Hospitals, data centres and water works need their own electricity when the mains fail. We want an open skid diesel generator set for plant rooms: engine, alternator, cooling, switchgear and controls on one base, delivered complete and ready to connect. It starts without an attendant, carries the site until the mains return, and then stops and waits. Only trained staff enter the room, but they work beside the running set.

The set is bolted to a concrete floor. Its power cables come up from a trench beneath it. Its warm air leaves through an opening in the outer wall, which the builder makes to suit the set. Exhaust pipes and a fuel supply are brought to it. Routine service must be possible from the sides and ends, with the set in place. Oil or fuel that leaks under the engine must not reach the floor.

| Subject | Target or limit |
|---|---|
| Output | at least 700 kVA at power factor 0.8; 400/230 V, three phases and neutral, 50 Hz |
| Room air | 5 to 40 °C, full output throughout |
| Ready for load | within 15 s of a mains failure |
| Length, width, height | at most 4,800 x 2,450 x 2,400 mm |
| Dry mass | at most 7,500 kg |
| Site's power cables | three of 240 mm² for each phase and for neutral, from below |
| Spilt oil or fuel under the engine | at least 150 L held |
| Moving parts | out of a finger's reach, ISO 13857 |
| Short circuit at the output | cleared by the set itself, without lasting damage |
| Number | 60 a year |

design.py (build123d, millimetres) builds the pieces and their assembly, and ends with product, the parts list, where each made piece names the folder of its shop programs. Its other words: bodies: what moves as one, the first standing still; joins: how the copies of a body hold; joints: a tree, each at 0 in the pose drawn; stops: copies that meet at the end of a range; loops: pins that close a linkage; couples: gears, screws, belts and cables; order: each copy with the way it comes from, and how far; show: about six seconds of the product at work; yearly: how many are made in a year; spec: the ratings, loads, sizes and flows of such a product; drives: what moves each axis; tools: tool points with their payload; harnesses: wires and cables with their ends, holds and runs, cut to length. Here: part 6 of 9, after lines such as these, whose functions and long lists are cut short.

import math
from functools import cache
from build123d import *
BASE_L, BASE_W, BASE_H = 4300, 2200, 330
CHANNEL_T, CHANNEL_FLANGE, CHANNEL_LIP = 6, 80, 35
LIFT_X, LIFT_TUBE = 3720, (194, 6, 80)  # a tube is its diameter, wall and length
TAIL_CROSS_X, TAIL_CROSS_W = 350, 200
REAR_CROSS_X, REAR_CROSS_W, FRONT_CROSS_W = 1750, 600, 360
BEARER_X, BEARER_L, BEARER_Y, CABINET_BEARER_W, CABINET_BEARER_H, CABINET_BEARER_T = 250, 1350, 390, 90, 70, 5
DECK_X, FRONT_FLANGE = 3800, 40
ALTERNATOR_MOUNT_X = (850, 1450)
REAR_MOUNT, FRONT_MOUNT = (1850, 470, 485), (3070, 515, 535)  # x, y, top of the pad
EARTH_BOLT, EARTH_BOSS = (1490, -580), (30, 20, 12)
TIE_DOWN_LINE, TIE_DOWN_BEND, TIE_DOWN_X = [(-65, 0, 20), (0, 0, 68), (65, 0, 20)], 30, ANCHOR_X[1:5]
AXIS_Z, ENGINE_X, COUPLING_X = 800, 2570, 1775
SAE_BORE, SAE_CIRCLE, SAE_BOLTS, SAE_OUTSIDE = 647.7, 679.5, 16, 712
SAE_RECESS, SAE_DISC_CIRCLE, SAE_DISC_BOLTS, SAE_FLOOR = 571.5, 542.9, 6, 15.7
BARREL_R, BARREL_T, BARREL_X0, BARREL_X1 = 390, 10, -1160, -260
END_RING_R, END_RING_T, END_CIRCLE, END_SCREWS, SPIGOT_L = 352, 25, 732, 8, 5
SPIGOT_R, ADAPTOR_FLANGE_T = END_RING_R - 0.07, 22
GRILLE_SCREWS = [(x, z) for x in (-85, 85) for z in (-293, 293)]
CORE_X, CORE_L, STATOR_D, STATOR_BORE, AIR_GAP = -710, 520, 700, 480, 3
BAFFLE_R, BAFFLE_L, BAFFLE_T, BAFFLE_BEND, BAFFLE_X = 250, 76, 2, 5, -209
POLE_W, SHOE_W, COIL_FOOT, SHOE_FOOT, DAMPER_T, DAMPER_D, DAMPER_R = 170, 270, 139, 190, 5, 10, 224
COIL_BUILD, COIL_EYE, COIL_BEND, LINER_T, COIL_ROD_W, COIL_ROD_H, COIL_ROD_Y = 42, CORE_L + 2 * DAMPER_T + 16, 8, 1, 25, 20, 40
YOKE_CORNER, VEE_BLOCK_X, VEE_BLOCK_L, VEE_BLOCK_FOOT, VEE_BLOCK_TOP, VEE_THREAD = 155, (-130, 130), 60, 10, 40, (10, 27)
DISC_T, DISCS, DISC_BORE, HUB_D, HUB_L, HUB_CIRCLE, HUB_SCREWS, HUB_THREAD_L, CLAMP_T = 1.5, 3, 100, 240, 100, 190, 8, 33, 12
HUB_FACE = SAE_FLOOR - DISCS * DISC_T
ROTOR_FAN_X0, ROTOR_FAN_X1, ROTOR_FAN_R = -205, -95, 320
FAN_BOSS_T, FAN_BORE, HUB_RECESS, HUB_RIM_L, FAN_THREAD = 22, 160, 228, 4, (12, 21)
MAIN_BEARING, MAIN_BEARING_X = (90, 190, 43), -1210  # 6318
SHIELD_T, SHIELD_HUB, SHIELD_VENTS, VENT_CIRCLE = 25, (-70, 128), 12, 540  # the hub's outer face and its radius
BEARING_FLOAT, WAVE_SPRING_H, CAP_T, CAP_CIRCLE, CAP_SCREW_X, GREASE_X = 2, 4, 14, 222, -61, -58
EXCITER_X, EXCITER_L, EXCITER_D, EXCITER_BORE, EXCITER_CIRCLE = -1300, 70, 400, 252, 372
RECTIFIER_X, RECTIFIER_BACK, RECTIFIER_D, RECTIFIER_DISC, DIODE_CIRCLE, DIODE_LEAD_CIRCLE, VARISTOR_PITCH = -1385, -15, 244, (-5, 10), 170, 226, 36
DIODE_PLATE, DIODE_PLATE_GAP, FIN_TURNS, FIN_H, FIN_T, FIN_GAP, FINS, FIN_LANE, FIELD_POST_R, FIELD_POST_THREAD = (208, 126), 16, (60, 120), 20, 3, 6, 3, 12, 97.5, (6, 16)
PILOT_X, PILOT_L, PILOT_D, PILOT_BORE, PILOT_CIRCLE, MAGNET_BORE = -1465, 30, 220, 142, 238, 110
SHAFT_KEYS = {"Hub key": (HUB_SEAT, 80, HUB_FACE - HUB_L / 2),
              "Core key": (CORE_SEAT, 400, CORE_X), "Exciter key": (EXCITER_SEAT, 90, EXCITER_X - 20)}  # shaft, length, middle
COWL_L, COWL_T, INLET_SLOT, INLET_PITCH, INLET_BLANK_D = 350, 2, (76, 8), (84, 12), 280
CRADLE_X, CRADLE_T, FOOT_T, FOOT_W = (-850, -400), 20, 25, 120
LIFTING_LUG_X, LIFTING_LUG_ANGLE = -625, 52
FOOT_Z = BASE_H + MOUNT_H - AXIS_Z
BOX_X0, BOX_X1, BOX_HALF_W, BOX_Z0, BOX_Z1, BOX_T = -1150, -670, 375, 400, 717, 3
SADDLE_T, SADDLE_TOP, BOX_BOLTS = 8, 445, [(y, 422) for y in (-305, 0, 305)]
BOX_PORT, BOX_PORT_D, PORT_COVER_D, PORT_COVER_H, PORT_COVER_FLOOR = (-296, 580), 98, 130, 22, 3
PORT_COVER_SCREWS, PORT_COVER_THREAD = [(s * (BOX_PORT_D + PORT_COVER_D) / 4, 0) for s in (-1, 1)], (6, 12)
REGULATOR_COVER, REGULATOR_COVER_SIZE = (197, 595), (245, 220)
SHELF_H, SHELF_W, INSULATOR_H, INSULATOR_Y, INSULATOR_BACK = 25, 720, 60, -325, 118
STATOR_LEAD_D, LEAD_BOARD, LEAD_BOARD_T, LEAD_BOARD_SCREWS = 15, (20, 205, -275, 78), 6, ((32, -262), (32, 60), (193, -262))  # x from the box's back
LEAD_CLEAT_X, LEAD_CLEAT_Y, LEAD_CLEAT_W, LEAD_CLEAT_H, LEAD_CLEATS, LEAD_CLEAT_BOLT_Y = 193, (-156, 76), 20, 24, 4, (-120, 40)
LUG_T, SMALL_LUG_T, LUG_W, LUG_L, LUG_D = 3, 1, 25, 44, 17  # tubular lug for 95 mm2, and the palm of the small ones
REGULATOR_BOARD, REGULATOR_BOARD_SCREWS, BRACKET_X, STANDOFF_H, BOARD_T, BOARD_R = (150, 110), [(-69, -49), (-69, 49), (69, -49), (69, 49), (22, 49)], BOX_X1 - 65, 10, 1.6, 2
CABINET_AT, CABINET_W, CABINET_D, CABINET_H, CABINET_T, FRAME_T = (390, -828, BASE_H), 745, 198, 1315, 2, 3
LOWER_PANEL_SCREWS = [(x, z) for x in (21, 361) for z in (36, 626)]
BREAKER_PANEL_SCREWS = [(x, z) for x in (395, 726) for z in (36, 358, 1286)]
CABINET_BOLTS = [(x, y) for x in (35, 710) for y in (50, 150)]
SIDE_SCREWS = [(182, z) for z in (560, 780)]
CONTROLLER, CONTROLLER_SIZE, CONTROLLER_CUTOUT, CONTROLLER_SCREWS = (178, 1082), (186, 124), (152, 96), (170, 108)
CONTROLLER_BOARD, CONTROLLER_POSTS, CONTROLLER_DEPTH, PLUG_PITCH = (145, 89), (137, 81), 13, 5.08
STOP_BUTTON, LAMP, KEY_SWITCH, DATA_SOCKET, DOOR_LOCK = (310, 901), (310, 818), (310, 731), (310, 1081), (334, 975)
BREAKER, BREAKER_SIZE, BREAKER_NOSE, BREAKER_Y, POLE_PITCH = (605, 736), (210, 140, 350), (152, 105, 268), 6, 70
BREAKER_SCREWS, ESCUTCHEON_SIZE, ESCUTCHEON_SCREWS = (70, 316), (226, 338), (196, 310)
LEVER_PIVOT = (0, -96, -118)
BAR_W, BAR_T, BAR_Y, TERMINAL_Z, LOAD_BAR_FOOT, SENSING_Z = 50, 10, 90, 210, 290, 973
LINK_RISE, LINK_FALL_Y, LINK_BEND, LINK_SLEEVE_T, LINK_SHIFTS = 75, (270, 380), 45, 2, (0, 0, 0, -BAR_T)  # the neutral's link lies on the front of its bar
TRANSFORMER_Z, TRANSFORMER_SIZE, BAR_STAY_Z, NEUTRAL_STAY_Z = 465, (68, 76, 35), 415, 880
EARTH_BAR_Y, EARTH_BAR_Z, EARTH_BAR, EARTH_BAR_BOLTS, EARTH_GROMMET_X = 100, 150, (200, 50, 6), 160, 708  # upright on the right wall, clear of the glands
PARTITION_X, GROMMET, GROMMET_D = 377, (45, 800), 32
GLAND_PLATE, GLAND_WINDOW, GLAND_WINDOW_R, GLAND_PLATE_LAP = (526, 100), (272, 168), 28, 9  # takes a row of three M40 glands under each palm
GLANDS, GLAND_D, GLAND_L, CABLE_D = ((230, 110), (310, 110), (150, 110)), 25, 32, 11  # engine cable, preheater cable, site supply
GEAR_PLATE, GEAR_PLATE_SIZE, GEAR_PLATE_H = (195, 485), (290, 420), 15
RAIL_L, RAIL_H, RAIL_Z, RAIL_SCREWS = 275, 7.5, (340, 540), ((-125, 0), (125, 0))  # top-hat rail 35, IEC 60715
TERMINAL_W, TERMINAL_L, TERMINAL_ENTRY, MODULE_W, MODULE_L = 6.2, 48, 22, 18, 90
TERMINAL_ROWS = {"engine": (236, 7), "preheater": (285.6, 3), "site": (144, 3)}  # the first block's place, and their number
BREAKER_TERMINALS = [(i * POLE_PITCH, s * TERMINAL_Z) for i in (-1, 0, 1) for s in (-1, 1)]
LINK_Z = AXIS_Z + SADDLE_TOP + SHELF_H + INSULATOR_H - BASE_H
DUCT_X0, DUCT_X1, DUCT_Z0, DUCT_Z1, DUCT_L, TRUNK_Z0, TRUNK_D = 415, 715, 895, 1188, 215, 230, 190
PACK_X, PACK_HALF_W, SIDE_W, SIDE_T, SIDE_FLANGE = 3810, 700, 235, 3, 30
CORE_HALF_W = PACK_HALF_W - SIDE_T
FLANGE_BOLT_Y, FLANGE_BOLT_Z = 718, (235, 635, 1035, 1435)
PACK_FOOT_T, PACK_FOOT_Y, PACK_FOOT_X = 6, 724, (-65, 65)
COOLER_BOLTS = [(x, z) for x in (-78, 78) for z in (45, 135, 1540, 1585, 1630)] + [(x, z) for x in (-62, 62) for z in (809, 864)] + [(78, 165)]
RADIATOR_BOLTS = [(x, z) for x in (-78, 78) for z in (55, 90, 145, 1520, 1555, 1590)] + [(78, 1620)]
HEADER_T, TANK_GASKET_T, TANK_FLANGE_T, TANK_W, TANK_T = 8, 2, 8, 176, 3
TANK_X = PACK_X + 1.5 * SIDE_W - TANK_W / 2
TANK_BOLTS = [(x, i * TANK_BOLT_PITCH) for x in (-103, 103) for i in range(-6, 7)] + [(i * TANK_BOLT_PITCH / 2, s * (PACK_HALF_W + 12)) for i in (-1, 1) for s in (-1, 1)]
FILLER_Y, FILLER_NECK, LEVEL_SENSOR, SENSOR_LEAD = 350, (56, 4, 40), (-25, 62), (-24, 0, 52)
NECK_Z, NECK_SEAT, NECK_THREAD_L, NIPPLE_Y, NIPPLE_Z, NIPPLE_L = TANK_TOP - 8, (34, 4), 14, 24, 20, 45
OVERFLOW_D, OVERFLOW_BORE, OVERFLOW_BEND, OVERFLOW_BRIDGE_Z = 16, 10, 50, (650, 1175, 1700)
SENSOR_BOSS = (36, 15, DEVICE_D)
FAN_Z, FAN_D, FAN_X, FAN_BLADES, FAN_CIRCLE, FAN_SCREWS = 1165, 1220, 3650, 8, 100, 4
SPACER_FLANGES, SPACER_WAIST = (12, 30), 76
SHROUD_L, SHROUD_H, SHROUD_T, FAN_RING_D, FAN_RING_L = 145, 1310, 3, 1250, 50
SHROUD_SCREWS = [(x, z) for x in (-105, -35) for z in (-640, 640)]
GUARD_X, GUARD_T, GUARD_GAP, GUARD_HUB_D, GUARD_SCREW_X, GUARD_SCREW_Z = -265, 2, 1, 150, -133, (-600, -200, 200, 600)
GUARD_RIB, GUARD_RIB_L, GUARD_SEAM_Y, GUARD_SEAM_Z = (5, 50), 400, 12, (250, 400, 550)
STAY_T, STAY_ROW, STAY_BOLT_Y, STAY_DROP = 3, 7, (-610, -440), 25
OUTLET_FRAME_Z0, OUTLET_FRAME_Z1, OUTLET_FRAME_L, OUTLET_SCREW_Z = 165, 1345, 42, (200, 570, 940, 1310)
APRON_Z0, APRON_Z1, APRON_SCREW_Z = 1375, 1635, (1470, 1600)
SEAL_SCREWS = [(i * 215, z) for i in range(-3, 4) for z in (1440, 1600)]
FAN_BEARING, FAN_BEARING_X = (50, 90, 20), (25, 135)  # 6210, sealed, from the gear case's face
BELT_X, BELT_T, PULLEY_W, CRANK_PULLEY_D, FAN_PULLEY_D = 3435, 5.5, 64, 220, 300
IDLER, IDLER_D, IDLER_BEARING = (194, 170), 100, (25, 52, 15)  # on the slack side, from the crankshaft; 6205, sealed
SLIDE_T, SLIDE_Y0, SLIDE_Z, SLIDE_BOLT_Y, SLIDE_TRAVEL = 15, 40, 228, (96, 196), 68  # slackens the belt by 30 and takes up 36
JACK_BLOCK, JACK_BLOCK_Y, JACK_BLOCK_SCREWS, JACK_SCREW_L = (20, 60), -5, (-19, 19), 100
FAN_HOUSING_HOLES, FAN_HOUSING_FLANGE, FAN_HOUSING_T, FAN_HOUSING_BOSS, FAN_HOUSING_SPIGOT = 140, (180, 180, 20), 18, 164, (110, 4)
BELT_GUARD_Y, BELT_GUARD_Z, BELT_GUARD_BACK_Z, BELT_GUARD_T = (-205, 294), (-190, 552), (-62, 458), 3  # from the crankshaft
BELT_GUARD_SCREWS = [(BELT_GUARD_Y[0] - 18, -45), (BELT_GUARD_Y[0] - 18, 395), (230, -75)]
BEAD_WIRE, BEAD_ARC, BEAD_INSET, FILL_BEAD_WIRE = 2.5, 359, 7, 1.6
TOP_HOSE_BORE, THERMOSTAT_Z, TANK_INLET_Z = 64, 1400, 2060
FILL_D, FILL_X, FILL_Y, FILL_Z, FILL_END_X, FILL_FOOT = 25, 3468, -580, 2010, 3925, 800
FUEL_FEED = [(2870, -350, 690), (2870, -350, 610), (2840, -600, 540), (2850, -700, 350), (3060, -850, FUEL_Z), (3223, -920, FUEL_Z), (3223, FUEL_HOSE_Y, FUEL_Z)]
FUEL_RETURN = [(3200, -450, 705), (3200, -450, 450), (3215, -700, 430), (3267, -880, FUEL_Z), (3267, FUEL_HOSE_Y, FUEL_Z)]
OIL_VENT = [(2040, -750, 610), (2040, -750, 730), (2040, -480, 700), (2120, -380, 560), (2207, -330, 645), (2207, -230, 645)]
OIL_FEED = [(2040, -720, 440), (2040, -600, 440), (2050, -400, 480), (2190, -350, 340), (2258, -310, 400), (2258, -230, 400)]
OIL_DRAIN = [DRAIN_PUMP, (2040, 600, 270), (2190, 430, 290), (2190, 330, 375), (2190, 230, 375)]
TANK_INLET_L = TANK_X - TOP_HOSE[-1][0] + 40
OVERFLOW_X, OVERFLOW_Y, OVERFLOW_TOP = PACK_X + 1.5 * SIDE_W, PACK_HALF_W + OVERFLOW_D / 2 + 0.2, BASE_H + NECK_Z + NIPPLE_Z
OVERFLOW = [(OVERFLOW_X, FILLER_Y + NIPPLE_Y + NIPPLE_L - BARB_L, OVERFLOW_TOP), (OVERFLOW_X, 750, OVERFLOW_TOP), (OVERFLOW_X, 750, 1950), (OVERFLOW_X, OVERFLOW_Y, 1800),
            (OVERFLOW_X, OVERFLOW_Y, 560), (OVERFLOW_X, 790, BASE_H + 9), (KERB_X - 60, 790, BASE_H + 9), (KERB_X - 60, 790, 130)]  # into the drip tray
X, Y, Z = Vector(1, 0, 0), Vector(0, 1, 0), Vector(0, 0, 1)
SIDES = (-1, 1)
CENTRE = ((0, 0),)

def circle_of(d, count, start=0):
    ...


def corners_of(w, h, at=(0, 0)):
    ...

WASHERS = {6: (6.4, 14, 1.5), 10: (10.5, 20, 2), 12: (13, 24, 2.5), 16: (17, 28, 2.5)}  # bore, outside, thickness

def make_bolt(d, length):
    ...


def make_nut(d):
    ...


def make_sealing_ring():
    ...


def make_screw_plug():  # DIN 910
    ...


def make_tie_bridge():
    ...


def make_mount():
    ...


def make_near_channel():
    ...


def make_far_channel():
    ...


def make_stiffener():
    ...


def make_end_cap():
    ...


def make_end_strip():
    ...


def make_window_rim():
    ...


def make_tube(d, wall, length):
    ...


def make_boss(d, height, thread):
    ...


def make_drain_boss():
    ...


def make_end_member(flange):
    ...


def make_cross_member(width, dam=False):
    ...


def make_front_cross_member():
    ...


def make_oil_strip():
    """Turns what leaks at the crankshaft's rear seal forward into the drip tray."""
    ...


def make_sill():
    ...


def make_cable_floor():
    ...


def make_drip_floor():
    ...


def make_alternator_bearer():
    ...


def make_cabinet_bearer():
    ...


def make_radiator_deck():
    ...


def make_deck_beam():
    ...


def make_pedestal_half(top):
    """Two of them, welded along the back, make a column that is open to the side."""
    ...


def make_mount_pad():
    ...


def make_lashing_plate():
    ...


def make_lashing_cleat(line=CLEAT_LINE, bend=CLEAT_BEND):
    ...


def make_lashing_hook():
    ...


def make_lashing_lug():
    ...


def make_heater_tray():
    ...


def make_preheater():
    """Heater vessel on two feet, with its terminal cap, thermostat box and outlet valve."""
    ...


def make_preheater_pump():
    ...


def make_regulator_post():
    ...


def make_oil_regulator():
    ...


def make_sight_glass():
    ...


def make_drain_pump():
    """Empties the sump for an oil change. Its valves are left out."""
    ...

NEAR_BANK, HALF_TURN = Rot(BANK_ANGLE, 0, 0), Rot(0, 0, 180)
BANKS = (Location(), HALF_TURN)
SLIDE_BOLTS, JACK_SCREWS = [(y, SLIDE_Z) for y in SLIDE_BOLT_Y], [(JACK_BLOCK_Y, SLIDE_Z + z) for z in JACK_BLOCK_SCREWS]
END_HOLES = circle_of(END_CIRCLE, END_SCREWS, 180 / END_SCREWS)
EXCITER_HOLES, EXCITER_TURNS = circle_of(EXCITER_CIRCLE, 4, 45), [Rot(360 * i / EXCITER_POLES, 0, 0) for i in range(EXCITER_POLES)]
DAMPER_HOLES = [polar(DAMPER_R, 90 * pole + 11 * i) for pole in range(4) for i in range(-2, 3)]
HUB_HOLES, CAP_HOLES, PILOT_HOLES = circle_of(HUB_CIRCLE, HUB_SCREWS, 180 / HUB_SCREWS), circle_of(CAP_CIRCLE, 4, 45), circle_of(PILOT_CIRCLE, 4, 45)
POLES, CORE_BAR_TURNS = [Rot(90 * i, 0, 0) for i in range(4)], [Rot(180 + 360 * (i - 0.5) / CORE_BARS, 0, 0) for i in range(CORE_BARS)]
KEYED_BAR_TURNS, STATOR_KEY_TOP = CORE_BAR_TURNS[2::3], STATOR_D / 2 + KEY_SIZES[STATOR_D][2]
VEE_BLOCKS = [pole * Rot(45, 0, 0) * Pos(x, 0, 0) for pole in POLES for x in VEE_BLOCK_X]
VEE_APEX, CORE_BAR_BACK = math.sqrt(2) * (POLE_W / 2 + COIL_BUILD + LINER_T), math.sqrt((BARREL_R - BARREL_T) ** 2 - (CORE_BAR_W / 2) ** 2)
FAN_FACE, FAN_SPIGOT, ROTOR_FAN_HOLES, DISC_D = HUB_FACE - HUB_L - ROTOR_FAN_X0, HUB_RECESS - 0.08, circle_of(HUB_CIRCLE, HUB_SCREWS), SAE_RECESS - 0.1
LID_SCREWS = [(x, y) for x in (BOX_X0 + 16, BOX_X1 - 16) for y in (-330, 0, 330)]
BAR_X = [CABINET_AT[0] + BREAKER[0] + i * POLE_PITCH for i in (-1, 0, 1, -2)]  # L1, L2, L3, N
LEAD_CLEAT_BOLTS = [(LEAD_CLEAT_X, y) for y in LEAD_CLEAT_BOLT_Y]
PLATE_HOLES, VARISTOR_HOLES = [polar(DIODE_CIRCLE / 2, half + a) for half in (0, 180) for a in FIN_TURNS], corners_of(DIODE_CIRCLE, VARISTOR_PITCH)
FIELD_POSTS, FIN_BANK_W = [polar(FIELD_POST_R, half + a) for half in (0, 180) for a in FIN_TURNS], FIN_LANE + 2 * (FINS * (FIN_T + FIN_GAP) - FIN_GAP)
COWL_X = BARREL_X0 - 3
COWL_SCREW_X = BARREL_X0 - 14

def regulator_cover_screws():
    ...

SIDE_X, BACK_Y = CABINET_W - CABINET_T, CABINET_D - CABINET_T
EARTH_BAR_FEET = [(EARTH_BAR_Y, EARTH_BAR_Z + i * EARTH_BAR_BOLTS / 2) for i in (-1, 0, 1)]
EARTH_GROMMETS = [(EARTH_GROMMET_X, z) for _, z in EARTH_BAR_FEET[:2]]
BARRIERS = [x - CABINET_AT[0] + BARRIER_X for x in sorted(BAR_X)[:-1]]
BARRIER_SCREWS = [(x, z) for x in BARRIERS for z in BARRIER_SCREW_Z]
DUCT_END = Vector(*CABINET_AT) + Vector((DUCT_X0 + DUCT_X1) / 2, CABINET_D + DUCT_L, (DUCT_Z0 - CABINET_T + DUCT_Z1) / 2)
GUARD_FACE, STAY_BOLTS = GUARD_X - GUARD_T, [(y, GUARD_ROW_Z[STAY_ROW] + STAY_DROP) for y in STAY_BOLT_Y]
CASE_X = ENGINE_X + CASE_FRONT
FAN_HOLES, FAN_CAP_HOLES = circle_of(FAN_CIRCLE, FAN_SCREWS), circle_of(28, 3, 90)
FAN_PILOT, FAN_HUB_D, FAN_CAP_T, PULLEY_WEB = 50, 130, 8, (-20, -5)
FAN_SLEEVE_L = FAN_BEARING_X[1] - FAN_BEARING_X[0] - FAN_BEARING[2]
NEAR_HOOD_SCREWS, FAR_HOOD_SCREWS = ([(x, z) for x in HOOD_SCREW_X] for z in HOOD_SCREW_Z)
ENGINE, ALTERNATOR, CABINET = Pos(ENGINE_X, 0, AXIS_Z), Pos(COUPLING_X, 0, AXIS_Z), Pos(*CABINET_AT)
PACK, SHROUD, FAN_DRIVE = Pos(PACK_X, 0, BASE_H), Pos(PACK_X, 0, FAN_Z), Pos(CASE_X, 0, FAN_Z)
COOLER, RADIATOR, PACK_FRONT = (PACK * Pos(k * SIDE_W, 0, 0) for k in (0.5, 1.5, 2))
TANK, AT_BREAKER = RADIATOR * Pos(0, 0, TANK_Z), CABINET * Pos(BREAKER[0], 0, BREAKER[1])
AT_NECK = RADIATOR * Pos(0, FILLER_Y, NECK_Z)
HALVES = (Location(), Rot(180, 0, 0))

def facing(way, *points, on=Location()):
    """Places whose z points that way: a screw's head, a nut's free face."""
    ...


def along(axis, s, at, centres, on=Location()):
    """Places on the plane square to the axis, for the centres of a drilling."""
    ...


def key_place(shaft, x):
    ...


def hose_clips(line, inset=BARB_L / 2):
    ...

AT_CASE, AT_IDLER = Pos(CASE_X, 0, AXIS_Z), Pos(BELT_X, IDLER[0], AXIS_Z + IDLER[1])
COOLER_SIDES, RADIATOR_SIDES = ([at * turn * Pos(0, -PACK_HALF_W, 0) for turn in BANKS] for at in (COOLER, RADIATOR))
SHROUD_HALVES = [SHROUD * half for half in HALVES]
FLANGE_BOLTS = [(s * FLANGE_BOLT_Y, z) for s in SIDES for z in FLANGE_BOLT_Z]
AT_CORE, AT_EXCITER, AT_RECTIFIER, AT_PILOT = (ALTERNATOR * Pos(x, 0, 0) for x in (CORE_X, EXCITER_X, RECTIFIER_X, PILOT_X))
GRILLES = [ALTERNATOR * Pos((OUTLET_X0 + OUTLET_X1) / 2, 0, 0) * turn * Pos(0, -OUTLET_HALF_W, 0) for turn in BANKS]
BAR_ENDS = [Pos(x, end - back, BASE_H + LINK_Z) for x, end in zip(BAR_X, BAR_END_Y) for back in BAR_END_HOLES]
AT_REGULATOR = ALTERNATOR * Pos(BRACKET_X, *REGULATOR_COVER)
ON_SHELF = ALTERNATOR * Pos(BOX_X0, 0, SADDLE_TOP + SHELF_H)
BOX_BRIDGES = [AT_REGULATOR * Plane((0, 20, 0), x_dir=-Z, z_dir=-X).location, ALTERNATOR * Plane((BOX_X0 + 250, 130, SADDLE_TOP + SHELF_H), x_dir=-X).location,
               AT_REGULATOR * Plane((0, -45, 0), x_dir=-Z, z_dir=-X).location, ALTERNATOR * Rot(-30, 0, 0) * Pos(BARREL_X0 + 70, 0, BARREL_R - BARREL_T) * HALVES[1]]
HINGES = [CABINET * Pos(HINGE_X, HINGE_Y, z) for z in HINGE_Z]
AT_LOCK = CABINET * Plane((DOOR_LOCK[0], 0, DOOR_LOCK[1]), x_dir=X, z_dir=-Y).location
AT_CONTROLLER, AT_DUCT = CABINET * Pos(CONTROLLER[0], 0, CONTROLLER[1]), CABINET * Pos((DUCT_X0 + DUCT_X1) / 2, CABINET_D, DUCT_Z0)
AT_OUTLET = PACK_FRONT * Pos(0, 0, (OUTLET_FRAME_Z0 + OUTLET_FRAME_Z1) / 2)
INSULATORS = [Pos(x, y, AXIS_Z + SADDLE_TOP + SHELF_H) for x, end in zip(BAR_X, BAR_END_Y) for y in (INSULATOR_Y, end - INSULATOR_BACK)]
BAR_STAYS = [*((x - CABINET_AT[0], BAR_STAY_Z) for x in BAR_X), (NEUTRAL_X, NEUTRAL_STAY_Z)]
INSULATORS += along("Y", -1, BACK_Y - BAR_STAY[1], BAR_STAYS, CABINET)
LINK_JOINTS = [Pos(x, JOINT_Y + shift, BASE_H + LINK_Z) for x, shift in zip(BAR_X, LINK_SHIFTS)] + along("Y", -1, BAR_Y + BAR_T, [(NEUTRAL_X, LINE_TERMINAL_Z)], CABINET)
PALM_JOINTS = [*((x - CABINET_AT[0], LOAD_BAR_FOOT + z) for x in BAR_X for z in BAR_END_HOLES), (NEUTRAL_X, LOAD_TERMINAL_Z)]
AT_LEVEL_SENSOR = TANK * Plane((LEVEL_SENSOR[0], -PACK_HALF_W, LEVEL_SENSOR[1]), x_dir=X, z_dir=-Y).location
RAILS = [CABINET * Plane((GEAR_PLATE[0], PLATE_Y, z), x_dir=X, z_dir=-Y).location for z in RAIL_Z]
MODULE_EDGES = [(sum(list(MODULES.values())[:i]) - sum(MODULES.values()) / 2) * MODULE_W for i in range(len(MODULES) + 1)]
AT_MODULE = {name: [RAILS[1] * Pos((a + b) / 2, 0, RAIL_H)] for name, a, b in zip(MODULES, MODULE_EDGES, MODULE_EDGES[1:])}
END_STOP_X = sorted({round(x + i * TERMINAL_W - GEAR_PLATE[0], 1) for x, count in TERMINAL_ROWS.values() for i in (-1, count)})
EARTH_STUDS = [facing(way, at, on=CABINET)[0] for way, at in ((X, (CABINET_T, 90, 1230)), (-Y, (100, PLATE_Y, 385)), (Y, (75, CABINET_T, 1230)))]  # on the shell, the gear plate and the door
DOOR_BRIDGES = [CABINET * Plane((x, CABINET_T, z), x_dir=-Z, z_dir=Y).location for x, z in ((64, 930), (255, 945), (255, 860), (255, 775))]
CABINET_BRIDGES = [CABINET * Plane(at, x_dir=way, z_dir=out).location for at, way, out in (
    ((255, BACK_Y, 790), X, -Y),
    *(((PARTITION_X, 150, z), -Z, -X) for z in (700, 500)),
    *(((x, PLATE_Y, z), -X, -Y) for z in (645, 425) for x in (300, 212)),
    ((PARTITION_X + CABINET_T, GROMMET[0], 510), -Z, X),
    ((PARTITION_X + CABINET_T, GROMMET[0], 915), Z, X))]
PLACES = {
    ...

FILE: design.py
    "Fuel return hose": [Pos(*FUEL_RETURN[0])],
    "Fuel hose clip": hose_clips(FUEL_FEED) + hose_clips(FUEL_RETURN),
    "Oil vent hose": [Pos(*OIL_VENT[0])],
    "Oil feed hose": [Pos(*OIL_FEED[0])],
    "Oil drain hose": [Pos(*OIL_DRAIN[0])],
    "Oil hose clip": hose_clips(OIL_VENT) + hose_clips(OIL_FEED) + hose_clips(OIL_DRAIN),
    # Alternator
    "Barrel": [ALTERNATOR * Pos(BARREL_X0, 0, 0)],
    "End ring": [ALTERNATOR * Pos(x, 0, 0) for x in (BARREL_X0, BARREL_X1 - END_RING_T)],
    "Core bar": [AT_CORE * turn for turn in CORE_BAR_TURNS if turn not in KEYED_BAR_TURNS],
    "Keyed core bar": [AT_CORE * turn for turn in KEYED_BAR_TURNS],
    "Stator key": [AT_CORE * turn * Pos(0, 0, STATOR_KEY_TOP) * HALVES[1] for turn in KEYED_BAR_TURNS],
    "Air baffle": along("X", -1, BAFFLE_X, CENTRE, ALTERNATOR),
    "Cradle": [ALTERNATOR * Pos(x, 0, 0) for x in CRADLE_X],
    "Lifting lug": [ALTERNATOR * Pos(LIFTING_LUG_X, 0, 0) * Rot(s * LIFTING_LUG_ANGLE, 0, 0) for s in SIDES],
    "Foot rail": [Pos(sum(ALTERNATOR_MOUNT_X) / 2, s * BEARER_Y, AXIS_Z + FOOT_Z) for s in SIDES],
    "Adaptor": [ALTERNATOR],
    "Housing bolt": along("X", -1, -ADAPTOR_FLANGE_T, circle_of(SAE_CIRCLE, SAE_BOLTS, 180 / SAE_BOLTS), ALTERNATOR),
    "Outlet grille": GRILLES,
    "Grille screw": [p for at in GRILLES for p in along("Y", -1, -2, GRILLE_SCREWS, at)] + [ALTERNATOR * pole * Pos(COWL_SCREW_X, 0, BARREL_R + COWL_T + 0.2) for pole in POLES],
    "Stator core": [AT_CORE],
    "Slot insulation": [AT_CORE],
    "Stator winding": [AT_CORE],
    "Winding band": [AT_CORE * turn for turn in BANKS],
    "Rotor shaft": [ALTERNATOR],
    "Hub key": [ALTERNATOR * key_place(*SHAFT_KEYS["Hub key"][::2])],
    "Core key": [ALTERNATOR * key_place(*SHAFT_KEYS["Core key"][::2])],
    "Exciter key": [ALTERNATOR * key_place(*SHAFT_KEYS["Exciter key"][::2])],
    "Rotor core": [AT_CORE],
    "Damper plate": [AT_CORE * Pos(s * (CORE_L + DAMPER_T) / 2, 0, 0) for s in SIDES],
    "Damper bar": [AT_CORE * Pos(0, y, z) for y, z in DAMPER_HOLES],
    "Coil rod": [AT_CORE * pole * Pos(0, s * COIL_ROD_Y, SHOE_FOOT + COIL_ROD_H / 2) for pole in POLES for s in SIDES],
    "Pole liner": [AT_CORE * pole for pole in POLES],
    "Field coil": [AT_CORE * pole for pole in POLES[::2]],
    "Reverse field coil": [AT_CORE * pole for pole in POLES[1::2]],
    "Vee block": [AT_CORE * at * Pos(0, 0, VEE_APEX) for at in VEE_BLOCKS],
    "Vee block screw": [AT_CORE * at * Pos(0, 0, VEE_APEX + VEE_BLOCK_TOP) for at in VEE_BLOCKS],
    "Rotor fan": [ALTERNATOR * Pos(ROTOR_FAN_X0, 0, 0)],
    "Rotor fan bolt": along("X", -1, HUB_FACE - HUB_L - FAN_BOSS_T, ROTOR_FAN_HOLES, ALTERNATOR),
    "Coupling hub": [ALTERNATOR * Pos(HUB_FACE, 0, 0)],
    "Coupling disc": [ALTERNATOR * Pos(HUB_FACE + i * DISC_T, 0, 0) for i in range(DISCS)],
    "Disc clamp": [ALTERNATOR * Pos(SAE_FLOOR, 0, 0)],
    "Hub bolt": along("X", 1, SAE_FLOOR + CLAMP_T, HUB_HOLES, ALTERNATOR),
    "Disc washer": along("X", -1, HUB_FACE, circle_of(SAE_DISC_CIRCLE, SAE_DISC_BOLTS), ALTERNATOR),
    "Disc bolt": along("X", -1, HUB_FACE - WASHERS[16][2], circle_of(SAE_DISC_CIRCLE, SAE_DISC_BOLTS), ALTERNATOR),

    "Rotor bearing inner": along("X", 1, MAIN_BEARING_X, CENTRE, ALTERNATOR),
    "Rotor bearing outer": along("X", 1, MAIN_BEARING_X, CENTRE, ALTERNATOR),
    "Bearing circlip": along("X", -1, MAIN_BEARING_X, CENTRE, ALTERNATOR),
    "Bearing cap": [ALTERNATOR * Pos(BARREL_X0 + SPIGOT_L, 0, 0)],
    "Bearing cap screw": along("X", -1, BARREL_X0 + CAP_SCREW_X, CAP_HOLES, ALTERNATOR),
    "Wave spring": along("X", 1, MAIN_BEARING_X - WAVE_SPRING_H, CENTRE, ALTERNATOR),
    "Bearing O-ring": along("X", 1, MAIN_BEARING_X + MAIN_BEARING[2] / 2, CENTRE, ALTERNATOR),
    "Grease nipple": [ALTERNATOR * Pos(BARREL_X0 + GREASE_X, 0, SHIELD_HUB[1] - 2)],
    "End shield": [ALTERNATOR * Pos(BARREL_X0, 0, 0)],
    "Shield screw": along("X", -1, BARREL_X0 - SHIELD_T, END_HOLES, ALTERNATOR) + along("X", 1, BARREL_X1 + ADAPTOR_FLANGE_T, END_HOLES, ALTERNATOR),
    "Exciter field core": [AT_EXCITER],
    "Exciter liner": [AT_EXCITER],
    "Exciter field coil": [AT_EXCITER * turn for turn in EXCITER_TURNS],
    "Exciter armature core": [AT_EXCITER],
    "Armature insulation": [AT_EXCITER],
    "Exciter armature winding": [AT_EXCITER],
    "Armature band": [AT_EXCITER * turn for turn in BANKS],
    "Exciter screw": along("X", -1, -EXCITER_L / 2 - 30, EXCITER_HOLES, AT_EXCITER),
    "Rectifier hub": [AT_RECTIFIER],
    "Rectifier circlip": along("X", -1, RECTIFIER_BACK, CENTRE, AT_RECTIFIER),
    "Diode plate": [AT_RECTIFIER * half for half in HALVES],
    "Diode plate screw": along("X", -1, RECTIFIER_BACK, PLATE_HOLES, AT_RECTIFIER),
    "Diode plate nut": along("X", 1, RECTIFIER_DISC[1], PLATE_HOLES, AT_RECTIFIER),
    "Field lug screw": along("X", -1, RECTIFIER_BACK - FIN_H - SMALL_LUG_T, FIELD_POSTS[::3], AT_RECTIFIER),
    "Plus diode": along("X", -1, RECTIFIER_BACK, circle_of(DIODE_CIRCLE, 6, 30)[:3], AT_RECTIFIER),
    "Minus diode": along("X", -1, RECTIFIER_BACK, circle_of(DIODE_CIRCLE, 6, 30)[3:], AT_RECTIFIER),
    "Varistor": [AT_RECTIFIER * Pos(RECTIFIER_BACK, s * DIODE_CIRCLE / 2, 0) for s in SIDES],
    "Varistor screw": along("X", -1, RECTIFIER_BACK - 1, VARISTOR_HOLES, AT_RECTIFIER),
    "Pilot housing": [AT_EXCITER * Pos(-EXCITER_L / 2, 0, 0)],
    "Pilot core": [AT_PILOT],
    "Pilot insulation": [AT_PILOT],
    "Pilot winding": [AT_PILOT],
    "Pilot clamp": [AT_PILOT * Pos(-PILOT_L / 2, 0, 0)],
    "Pilot clamp screw": along("X", -1, -PILOT_L / 2 - 4, PILOT_HOLES, AT_PILOT),
    "Pilot hub": [AT_PILOT],
    "Pilot magnet": [AT_PILOT],
    "Pilot circlip": along("X", -1, -PILOT_L / 2, CENTRE, AT_PILOT),
    "Cowl": [ALTERNATOR * Pos(COWL_X, 0, 0)],
    "Inlet grille": [ALTERNATOR * Pos(COWL_X - COWL_L, 0, 0)],
    "Saddle": [ALTERNATOR * Pos(x, 0, 0) for x in (BOX_X0 + BOX_T + SADDLE_T / 2, BOX_X1 - BOX_T - SADDLE_T / 2)],
    "Saddle side": [ALTERNATOR * Pos((BOX_X0 + BOX_X1) / 2, 0, 0) * turn * Pos(0, BOX_T - BOX_HALF_W, 0) for turn in BANKS],
    "Terminal shelf": [ALTERNATOR * Pos(BOX_X0, 0, SADDLE_TOP)],
    "Lead board": [ON_SHELF],
    "Lead cleat": [ON_SHELF * Pos(LEAD_CLEAT_X, 0, LEAD_BOARD_T + i * LEAD_CLEAT_H) for i in range(LEAD_CLEATS)],
    "Cleat bolt": along("Z", 1, LEAD_BOARD_T + LEAD_CLEATS * LEAD_CLEAT_H, LEAD_CLEAT_BOLTS, ON_SHELF),
    "Regulator bracket": [AT_REGULATOR],
    "Box bridge": BOX_BRIDGES,
    "Standoff": along("X", 1, 0, REGULATOR_BOARD_SCREWS, AT_REGULATOR),
    "Regulator board": [AT_REGULATOR * Plane.YZ.offset(STANDOFF_H).location],
    "Regulator board screw": along("X", 1, STANDOFF_H + BOARD_T, REGULATOR_BOARD_SCREWS, AT_REGULATOR),
    "Box front": [ALTERNATOR * Pos(BOX_X1, 0, 0)],
    "Box back": [ALTERNATOR * Pos(BOX_X0, 0, 0) * HALF_TURN],
    "Box side": [ALTERNATOR * Pos(BOX_X0, BOX_HALF_W - BOX_T, 0)],
    "Box outlet side": [ALTERNATOR * Pos(BOX_X0, -BOX_HALF_W, 0)],
    "Box bolt": along("X", 1, BOX_X1, BOX_BOLTS, ALTERNATOR) + along("X", -1, BOX_X0, BOX_BOLTS, ALTERNATOR),
    "Box lid": [ALTERNATOR * Pos(BOX_X0, 0, BOX_Z1)],
    "Regulator cover": [ALTERNATOR * Pos(BOX_X1, *REGULATOR_COVER)],
    "Port cover": [ALTERNATOR * Pos(BOX_X1, *BOX_PORT)],
    "Box screw": along("X", -1, -BOX_T, PORT_COVER_SCREWS, ALTERNATOR * Pos(BOX_X1, *BOX_PORT)) + along("Z", 1, LEAD_BOARD_T, LEAD_BOARD_SCREWS, ON_SHELF),
    "Insulator": INSULATORS,
    "Insulator bolt": [at * Pos(0, 0, INSULATOR_H + BAR_T) for at in INSULATORS[:-len(BAR_STAYS)] + INSULATORS[-1:]],
    "Cable lug": [at * side for at in BAR_ENDS for side in (HALVES[1], Pos(0, 0, BAR_T))],
    "Lead bolt": [at * Pos(0, 0, BAR_T + LUG_T) for at in BAR_ENDS] + [at * Pos(0, 0, 2 * BAR_T) for at in LINK_JOINTS],
    "Lead nut": [at * Pos(0, 0, -LUG_T) * HALVES[1] for at in BAR_ENDS] + [at * HALVES[1] for at in LINK_JOINTS] + along("Y", 1, BAR_Y + BAR_T, PALM_JOINTS, CABINET),
    # Cabinet
    "Cabinet shell": [CABINET],
    "Cabinet frame": [CABINET],
    "Cabinet roof": [CABINET * Pos(0, 0, CABINET_H)],
    "Cabinet floor": [CABINET],
    "Partition": [CABINET],
    "Grommet": [CABINET * Pos(PARTITION_X, *GROMMET), *(CABINET * Pos(x, BACK_Y, z) * Rot(0, 0, 90) for x, z in EARTH_GROMMETS)],
    "Cabinet bridge": CABINET_BRIDGES,
    "Earth stud": EARTH_STUDS,
    "Earth stud nut": [at * Pos(0, 0, 1 + SMALL_LUG_T) for at in EARTH_STUDS],
    "Cabinet bolt": along("Z", 1, FRAME_T, CABINET_BOLTS, CABINET),
    "Cabinet nut": along("Z", -1, -CABINET_BEARER_T, CABINET_BOLTS, CABINET),
    "Gland plate": [CABINET * Pos(*GLAND_PLATE, FRAME_T)],
    "Cable gland": along("Y", 1, CABINET_D, GLANDS, CABINET),
    "Gland nut": along("Y", -1, CABINET_D - CABINET_T, GLANDS, CABINET),
    "Gear plate": [CABINET * Pos(GEAR_PLATE[0], CABINET_D - CABINET_T - GEAR_PLATE_H, GEAR_PLATE[1])],
    "Rail": RAILS,
    "Rail screw": [p for at in RAILS for p in along("Z", 1, 1, RAIL_SCREWS, at)],
    "Terminal block": [RAILS[0] * Pos(x - GEAR_PLATE[0] + i * TERMINAL_W, 0, RAIL_H) for x, count in TERMINAL_ROWS.values() for i in range(count)],
    "End stop": [RAILS[0] * Pos(x, 0, RAIL_H) for x in END_STOP_X] + [RAILS[1] * Pos(s * (MODULE_EDGES[-1] + TERMINAL_W / 2), 0, RAIL_H) for s in SIDES],
    "Sensing fuses": AT_MODULE["Sensing fuses"],
    "Battery charger": AT_MODULE["Battery charger"],
    "Control fuse": AT_MODULE["Control fuse"],
    "Site breaker": AT_MODULE["Site breaker"],
    "Heater contactor": AT_MODULE["Heater contactor"],
    "Lower panel": [CABINET],
    "Breaker panel": [CABINET],
    "Panel screw": along("Z", 1, FRAME_T + 3, corners_of(*GLAND_WINDOW, GLAND_PLATE), CABINET) + along("Y", -1, 0, LOWER_PANEL_SCREWS + BREAKER_PANEL_SCREWS, CABINET)
                   + along("Z", 1, BOX_Z1 + BOX_T, LID_SCREWS, ALTERNATOR) + along("X", 1, BOX_X1 + BOX_T, regulator_cover_screws(), ALTERNATOR) + along("X", 1, CABINET_W, SIDE_SCREWS, CABINET),
    "Escutcheon": [AT_BREAKER],
    "Escutcheon screw": along("Y", -1, -3, corners_of(*ESCUTCHEON_SCREWS), AT_BREAKER),
    "Door": [CABINET],
    "Hinge frame leaf": HINGES,
    "Hinge door leaf": HINGES,
    "Door bridge": DOOR_BRIDGES,
    "Stop body": along("Y", -1, 0, [STOP_BUTTON], CABINET),
    "Stop head": along("Y", -1, 0, [STOP_BUTTON], CABINET),
    "Key switch body": along("Y", -1, 0, [KEY_SWITCH], CABINET),
    "Switch key": along("Y", -1, 0, [KEY_SWITCH], CABINET),
    "Lamp": along("Y", -1, 0, [LAMP], CABINET),
    "Data socket": [CABINET * Plane((DATA_SOCKET[0], 0, DATA_SOCKET[1]), x_dir=X, z_dir=-Y).location],
    "Lock body": [AT_LOCK],
    "Lock insert": [AT_LOCK],
    "Lock tongue": [AT_LOCK],
    "Tongue screw": facing(-Z, (0, 0, -17), on=AT_LOCK),
    "Device nut": along("Y", 1, CABINET_T, [STOP_BUTTON, KEY_SWITCH, LAMP, DATA_SOCKET, DOOR_LOCK], CABINET),
    "Controller case": [AT_CONTROLLER],
    "Display": [AT_CONTROLLER],
    "Keypad": [AT_CONTROLLER],
    "Controller board": [AT_CONTROLLER * Plane((0, 0, 0), x_dir=X, z_dir=Y).location],
    "Controller cover": [AT_CONTROLLER],
    "Controller cover screw": along("Y", 1, CONTROLLER_DEPTH + 2, corners_of(*CONTROLLER_POSTS), AT_CONTROLLER),
    "Controller screw": along("Y", 1, CABINET_T, corners_of(*CONTROLLER_SCREWS), AT_CONTROLLER),
    "Breaker rail": [AT_BREAKER * Pos(0, BREAKER_Y + BREAKER_SIZE[1], s * BREAKER_SCREWS[1] / 2) for s in SIDES],
    "Breaker": [AT_BREAKER],
    "Charging lever": [AT_BREAKER * Pos(*LEVER_PIVOT)],
    "Breaker screw": along("Y", -1, BREAKER_Y + BREAKER_SIZE[1] - 20, corners_of(*BREAKER_SCREWS), AT_BREAKER),
    "L1 bar": [Pos(BAR_X[0], 0, BASE_H + LINK_Z)],
    "L2 bar": [Pos(BAR_X[1], 0, BASE_H + LINK_Z)],
    "L3 bar": [Pos(BAR_X[2], 0, BASE_H + LINK_Z)],
    "Star bar": [Pos(BAR_X[3], 0, BASE_H + LINK_Z)],
    "Flexible link": [Pos(x, CABINET_AT[1] + shift, BASE_H) for x, shift in zip(BAR_X, LINK_SHIFTS)],
    "Neutral bar": [Pos(BAR_X[3], CABINET_AT[1] + BAR_Y, BASE_H + LOAD_BAR_FOOT)],
    "Load bar": [Pos(x, CABINET_AT[1] + BAR_Y, BASE_H + LOAD_BAR_FOOT) for x in BAR_X[:3]],
    "Cable palm": [Pos(x, CABINET_AT[1] + BAR_Y - BAR_T, BASE_H + LOAD_BAR_FOOT) for x in BAR_X],
    "Palm bolt": along("Y", -1, BAR_Y - BAR_T, PALM_JOINTS, CABINET) + along("Y", -1, BAR_Y - BAR_T, BREAKER_TERMINALS[::2], AT_BREAKER),
    "Stay bolt": along("Y", -1, BAR_Y - BAR_T, BAR_STAYS[:-1], CABINET),
    "Phase barrier": [CABINET * Pos(x, 0, 0) for x in BARRIERS],
    "Barrier screw": along("Y", 1, CABINET_D, BARRIER_SCREWS, CABINET),
    "Current transformer": [Pos(x, CABINET_AT[1] + BAR_Y + BAR_T / 2, BASE_H + TRANSFORMER_Z) for x in BAR_X[:3]],
    "Terminal bolt": along("Y", -1, BAR_Y, BREAKER_TERMINALS[1::2], AT_BREAKER)
                     + [p for foot, t in zip(EARTH_BAR_FEET, (LUG_T, LUG_T, 0)) for p in along("X", -1, SIDE_X - EARTH_BOSS[1] - EARTH_BAR[2] - t, [foot], CABINET)],
    "Sensing screw": facing(-Y, *((x, CABINET_AT[1] + BAR_Y + shift - SMALL_LUG_T, BASE_H + SENSING_Z) for x, shift in zip(BAR_X, LINK_SHIFTS))),
    "Bar stay": along("Y", -1, BACK_Y, BAR_STAYS, CABINET),
    "Earth bar": [CABINET * Plane((SIDE_X - EARTH_BOSS[1], EARTH_BAR_Y, EARTH_BAR_Z), x_dir=Z, z_dir=Y).location],
    "Duct half": [AT_DUCT * Pos(0, DUCT_L / 2, 0) * turn for turn in BANKS],
    "Duct floor": [AT_DUCT],
    "Duct boot": [Pos(DUCT_END)],
    "Cable trunk": [AT_DUCT * Pos(0, 0, TRUNK_Z0 - DUCT_Z0)],
    "Trunk floor": [AT_DUCT * Pos(0, 0, TRUNK_Z0 - DUCT_Z0)],
    # Cooling pack
    "Cooler side": COOLER_SIDES,
    "Radiator side": RADIATOR_SIDES,
    "Pack foot": COOLER_SIDES + RADIATOR_SIDES,
    "Pack foot bolt": [at * Pos(x, PACK_HALF_W - PACK_FOOT_Y, PACK_FOOT_T) for at in COOLER_SIDES + RADIATOR_SIDES for x in PACK_FOOT_X],
    "Pack foot nut": [at * Pos(x, PACK_HALF_W - PACK_FOOT_Y, -CHANNEL_T) * HALVES[1] for at in COOLER_SIDES + RADIATOR_SIDES for x in PACK_FOOT_X],
    "Charge cooler": [COOLER],
    "Radiator core": [RADIATOR],
    "Radiator bolt": [p for sides, bolts in ((COOLER_SIDES, COOLER_BOLTS), (RADIATOR_SIDES, RADIATOR_BOLTS)) for at in sides for p in along("Y", -1, 0, bolts, at)],
    "Pack bolt": along("X", -1, SIDE_W - SIDE_T, FLANGE_BOLTS, PACK) + along("X", -1, -SHROUD_T, FLANGE_BOLTS, PACK)
                 + [p for at in SHROUD_HALVES for p in along("Y", -1, -PACK_HALF_W, SHROUD_SCREWS, at)],
    "Pack nut": along("X", 1, SIDE_W + SIDE_T, FLANGE_BOLTS, PACK) + along("X", 1, SIDE_T, FLANGE_BOLTS, PACK)
                + [p for at in SHROUD_HALVES for p in along("Y", 1, SHROUD_T - CORE_HALF_W, SHROUD_SCREWS, at)],
    "Tank gasket": [TANK * Pos(0, 0, -TANK_FLANGE_T - TANK_GASKET_T)],
    "Tank flange": [TANK * Pos(0, 0, -TANK_FLANGE_T)],
    "Tank shell": [TANK],
    "Tank end": [TANK * Pos(0, CORE_HALF_W, 0)],
    "Tank sensor end": [TANK * Pos(0, -PACK_HALF_W, 0)],
    "Sensor boss": [AT_LEVEL_SENSOR * Pos(0, 0, -SENSOR_BOSS[1])],
    "Tank inlet": facing(-X, (TANK_X, 0, TANK_INLET_Z)),
    "Inlet bead": facing(X, (TANK_X - TANK_INLET_L + BEAD_INSET, 0, TANK_INLET_Z)),
    "Tank fill spigot": facing(-X, (TANK_X, FILL_Y, FILL_Z)),
    "Filler neck": [AT_NECK],
    "Pressure cap": [AT_NECK * Pos(0, 0, FILLER_NECK[2])],
    "Overflow nipple": facing(Y, (0, NIPPLE_Y, NIPPLE_Z), on=AT_NECK),
    "Overflow hose": [Pos(*OVERFLOW[0])],
    "Overflow clip": hose_clips(OVERFLOW)[:1],
    "Hose bridge": [Plane((OVERFLOW_X, PACK_HALF_W, z), x_dir=X, z_dir=Y).location for z in OVERFLOW_BRIDGE_Z],
    "Level sensor": [AT_LEVEL_SENSOR],
    "Tank bolt": along("Z", 1, 0, TANK_BOLTS, TANK),
    "Shroud side": SHROUD_HALVES,
    "Shroud top": SHROUD_HALVES,
    "Shroud face": [SHROUD * Pos(-SHROUD_L, 0, 0)],
    "Fan ring": [SHROUD * Pos(-SHROUD_L - SHROUD_T, 0, 0)],
    "Guard half": SHROUD_HALVES,
    "Guard end": [at * Pos(0, 0, s * (SHROUD_H - GUARD_T) / 2) for at in SHROUD_HALVES for s in SIDES],
    "Guard rib": [SHROUD * Pos(GUARD_X, 0, GUARD_SEAM_Z[1])],
    "Pipe stay": [SHROUD],
    "Guard bolt": [*along("X", -1, GUARD_FACE - STAY_T, STAY_BOLTS, SHROUD), *along("X", -1, GUARD_FACE, [(GUARD_SEAM_Y, z) for z in GUARD_SEAM_Z], SHROUD),
                   *(p for at in SHROUD_HALVES for p in along("Y", -1, -PACK_HALF_W - GUARD_T, [(GUARD_SCREW_X, z) for z in GUARD_SCREW_Z], at)),
                   *along("Y", -1, BELT_GUARD_Y[0] - BELT_GUARD_T, NEAR_HOOD_SCREWS, AT_CASE), *along("Y", 1, BELT_GUARD_Y[1] + BELT_GUARD_T, FAR_HOOD_SCREWS, AT_CASE)],
    "Panel nut": along("X", 1, GUARD_X, STAY_BOLTS, SHROUD) + along("X", -1, CABINET_W - CABINET_T, SIDE_SCREWS, CABINET),
    "Outlet post": [AT_OUTLET * half for half in HALVES],
    "Outlet rail": [AT_OUTLET * half for half in HALVES],
    "Outlet screw": [p for t, heights in ((2, OUTLET_SCREW_Z), (3, APRON_SCREW_Z)) for p in along("X", 1, t, [(s * FLANGE_BOLT_Y, z) for s in SIDES for z in heights], PACK_FRONT)]
                    + along("X", 1, 11, SEAL_SCREWS, PACK_FRONT),
    "Apron": [PACK_FRONT],
    "Apron seal": [PACK_FRONT * Pos(3, 0, 0)],
    # Fan drive
    "Fan housing": [FAN_DRIVE],
    "Fan drive bolt": along("X", 1, FAN_HOUSING_T, corners_of(FAN_HOUSING_HOLES, FAN_HOUSING_HOLES), FAN_DRIVE) + along("X", 1, SLIDE_T + WASHERS[12][2], SLIDE_BOLTS, AT_CASE),
    "Fan bearing inner": facing(X, *((x, 0, 0) for x in FAN_BEARING_X), on=FAN_DRIVE),
    "Fan bearing outer": facing(X, *((x, 0, 0) for x in FAN_BEARING_X), on=FAN_DRIVE),
    "Fan inner sleeve": [FAN_DRIVE * Pos(FAN_BEARING_X[1] - FAN_SLEEVE_L, 0, 0)],
    "Fan outer sleeve": [FAN_DRIVE * Pos(FAN_BEARING_X[1] - FAN_SLEEVE_L, 0, 0)],
    "Fan circlip": along("X", -1, FAN_BEARING_X[0], CENTRE, FAN_DRIVE),
    "Fan shaft": [FAN_DRIVE],
    "Fan shaft cap": [FAN_DRIVE * Pos(FAN_BEARING_X[0], 0, 0)],
    "Fan cap screw": along("X", -1, FAN_BEARING_X[0] - FAN_CAP_T, FAN_CAP_HOLES, FAN_DRIVE),
    "Fan pulley": [Pos(BELT_X, 0, FAN_Z)],
    "Fan spacer": [Pos(BELT_X + PULLEY_WEB[1], 0, FAN_Z)],
    "Fan": [Pos(FAN_X, 0, FAN_Z)],
    "Fan screw": [p for x in (BELT_X + PULLEY_WEB[1] + SPACER_FLANGES[0], FAN_X + 10) for p in along("X", 1, x - CASE_X, FAN_HOLES, FAN_DRIVE)],
    "Idler slide": [AT_CASE],
    "Idler post": [AT_CASE * Pos(0, *IDLER)],
    "Idler bearing inner": facing(X, (-IDLER_BEARING[2], 0, 0), (0, 0, 0), on=AT_IDLER),
    "Idler bearing outer": facing(X, (-IDLER_BEARING[2], 0, 0), (0, 0, 0), on=AT_IDLER),
    "Idler pulley": [AT_IDLER],
    "Idler circlip": along("X", 1, IDLER_BEARING[2], CENTRE, AT_IDLER),
    "Idler post circlip": along("X", 1, IDLER_BEARING[2], CENTRE, AT_IDLER),
    "Slide washer": along("X", 1, SLIDE_T, SLIDE_BOLTS, AT_CASE),
    "Jack block": [AT_CASE * Pos(0, JACK_BLOCK_Y, SLIDE_Z)],
    "Jack block screw": along("X", 1, JACK_BLOCK[0], JACK_SCREWS, AT_CASE),
    "Jack screw": along("Y", -1, SLIDE_Y0 - JACK_SCREW_L, [(JACK_BLOCK[0] / 2, SLIDE_Z)], AT_CASE),
    "Jack nut": along("Y", -1, JACK_BLOCK_Y - JACK_BLOCK[0] / 2, [(JACK_BLOCK[0] / 2, SLIDE_Z)], AT_CASE),
    "Fan belt": [Pos(BELT_X, 0, AXIS_Z)],
    "Belt guard side": [AT_CASE],
    "Belt guard tray": [AT_CASE],
    "Belt guard hood": [AT_CASE],
    "Belt guard bolt": along("X", 1, BELT_GUARD_T, BELT_GUARD_SCREWS, AT_CASE),
}

# A part with several uses stands once in the parts list; its copies are numbered through the uses in this order.
USES = {
    "Stiffener": ("Stiffener", "Deck rib"),
    "Tie bridge": ("Tie bridge", "Box bridge", "Cabinet bridge", "Door bridge", "Hose bridge"),
    "Panel screw": ("Panel screw", "Grille screw", "Outlet screw", "Box screw", "Barrier screw"),
    "Nut M6": ("Solenoid nut", "Earth stud nut", "Panel nut"),
    "Nut M8": ("Charging nut", "Pack nut"),
    "Nut M10": ("Lug nut", "Battery nut", "Cabinet nut", "Jack nut"),
    "Screw M4x8": ("Regulator board screw", "Rail screw"),
    "Bolt M8x16": ("Preheater bolt", "Pack bolt", "Belt guard bolt"),
    "Bolt M8x20": ("Regulator bolt", "Tank bolt"),
    "Bolt M10x20": ("Cabinet bolt", "Radiator bolt"),
    "Bolt M12x35": ("Exhaust bolt", "Lead bolt", "Fan drive bolt"),
    "Bolt M12x40": ("Rotor fan bolt", "Palm bolt"),
    "Small hose clip": ("Oil hose clip", "Overflow clip"),
}


def placed(name, piece):
    return [place * piece for use in USES.get(name, [name]) for place in PLACES[use]]

if __name__ == "__main__":
    assembly = Compound(children=[
        *placed("Near channel", make_near_channel()),  # Near channel
        *placed("Far channel", make_far_channel()),  # Far channel
        *placed("Stiffener", make_stiffener()),  # Stiffener
        *placed("End cap", make_end_cap()),  # End cap
        *placed("End strip", make_end_strip()),  # End strip
        *placed("Window rim", make_window_rim()),  # Window rim
        *placed("Lifting sleeve", make_tube(*LIFT_TUBE)),  # Lifting sleeve
        *placed("Drain boss", make_drain_boss()),  # Drain boss
        *placed("Drain plug", make_screw_plug()),  # Drain plug
        *placed("Sealing ring", make_sealing_ring()),  # Sealing ring
        *placed("Site earth bolt", make_bolt(16, 30)),  # Site earth bolt
        *placed("Site earth nut", make_nut(16)),  # Site earth nut
        *placed("Rear member", make_end_member(CHANNEL_FLANGE)),  # Rear member
        *placed("Front member", make_end_member(FRONT_FLANGE)),  # Front member
        *placed("Tail cross member", make_cross_member(TAIL_CROSS_W)),  # Tail cross member
        *placed("Rear cross member", make_cross_member(REAR_CROSS_W, dam=True)),  # Rear cross member
        *placed("Front cross member", make_front_cross_member()),  # Front cross member
        *placed("Oil strip", make_oil_strip()),  # Oil strip
        *placed("Sill", make_sill()),  # Sill
        *placed("Cable floor", make_cable_floor()),  # Cable floor
        *placed("Drip floor", make_drip_floor()),  # Drip floor
        *placed("Alternator bearer", make_alternator_bearer()),  # Alternator bearer
        *placed("Cabinet bearer", make_cabinet_bearer()),  # Cabinet bearer
        *placed("Radiator deck", make_radiator_deck()),  # Radiator deck
        *placed("Deck beam", make_deck_beam()),  # Deck beam
        *placed("Rear pedestal half", make_pedestal_half(REAR_MOUNT[2])),  # Rear pedestal half
        *placed("Front pedestal half", make_pedestal_half(FRONT_MOUNT[2])),  # Front pedestal half
        *placed("Mount pad", make_mount_pad()),  # Mount pad
        *placed("Mount", make_mount()),  # Mount
        *placed("Mount bolt", make_bolt(12, 20)),  # Mount bolt
        *placed("Lashing plate", make_lashing_plate()),  # Lashing plate
        *placed("Lashing cleat", make_lashing_cleat()),  # Lashing cleat
        *placed("Tie-down loop", make_lashing_cleat(TIE_DOWN_LINE, TIE_DOWN_BEND)),  # Tie-down loop
        *placed("Lashing hook", make_lashing_hook()),  # Lashing hook
        *placed("Lashing lug", make_lashing_lug()),  # Lashing lug
        *placed("Earth boss", make_boss(*EARTH_BOSS)),  # Earth boss
        *placed("Bond bolt", make_bolt(12, 20)),  # Bond bolt
        *placed("Tie bridge", make_tie_bridge()),  # Tie bridge
        *placed("Heater tray", make_heater_tray()),  # Heater tray
        *placed("Preheater", make_preheater()),  # Preheater
        *placed("Preheater pump", make_preheater_pump()),  # Preheater pump
        *placed("Bolt M8x16", make_bolt(8, 16)),  # Bolt M8x16
        *placed("Regulator post", make_regulator_post()),  # Regulator post
        *placed("Oil regulator", make_oil_regulator()),  # Oil regulator
        *placed("Sight glass", make_sight_glass()),  # Sight glass
        *placed("Drain pump", make_drain_pump()),  # Drain pump
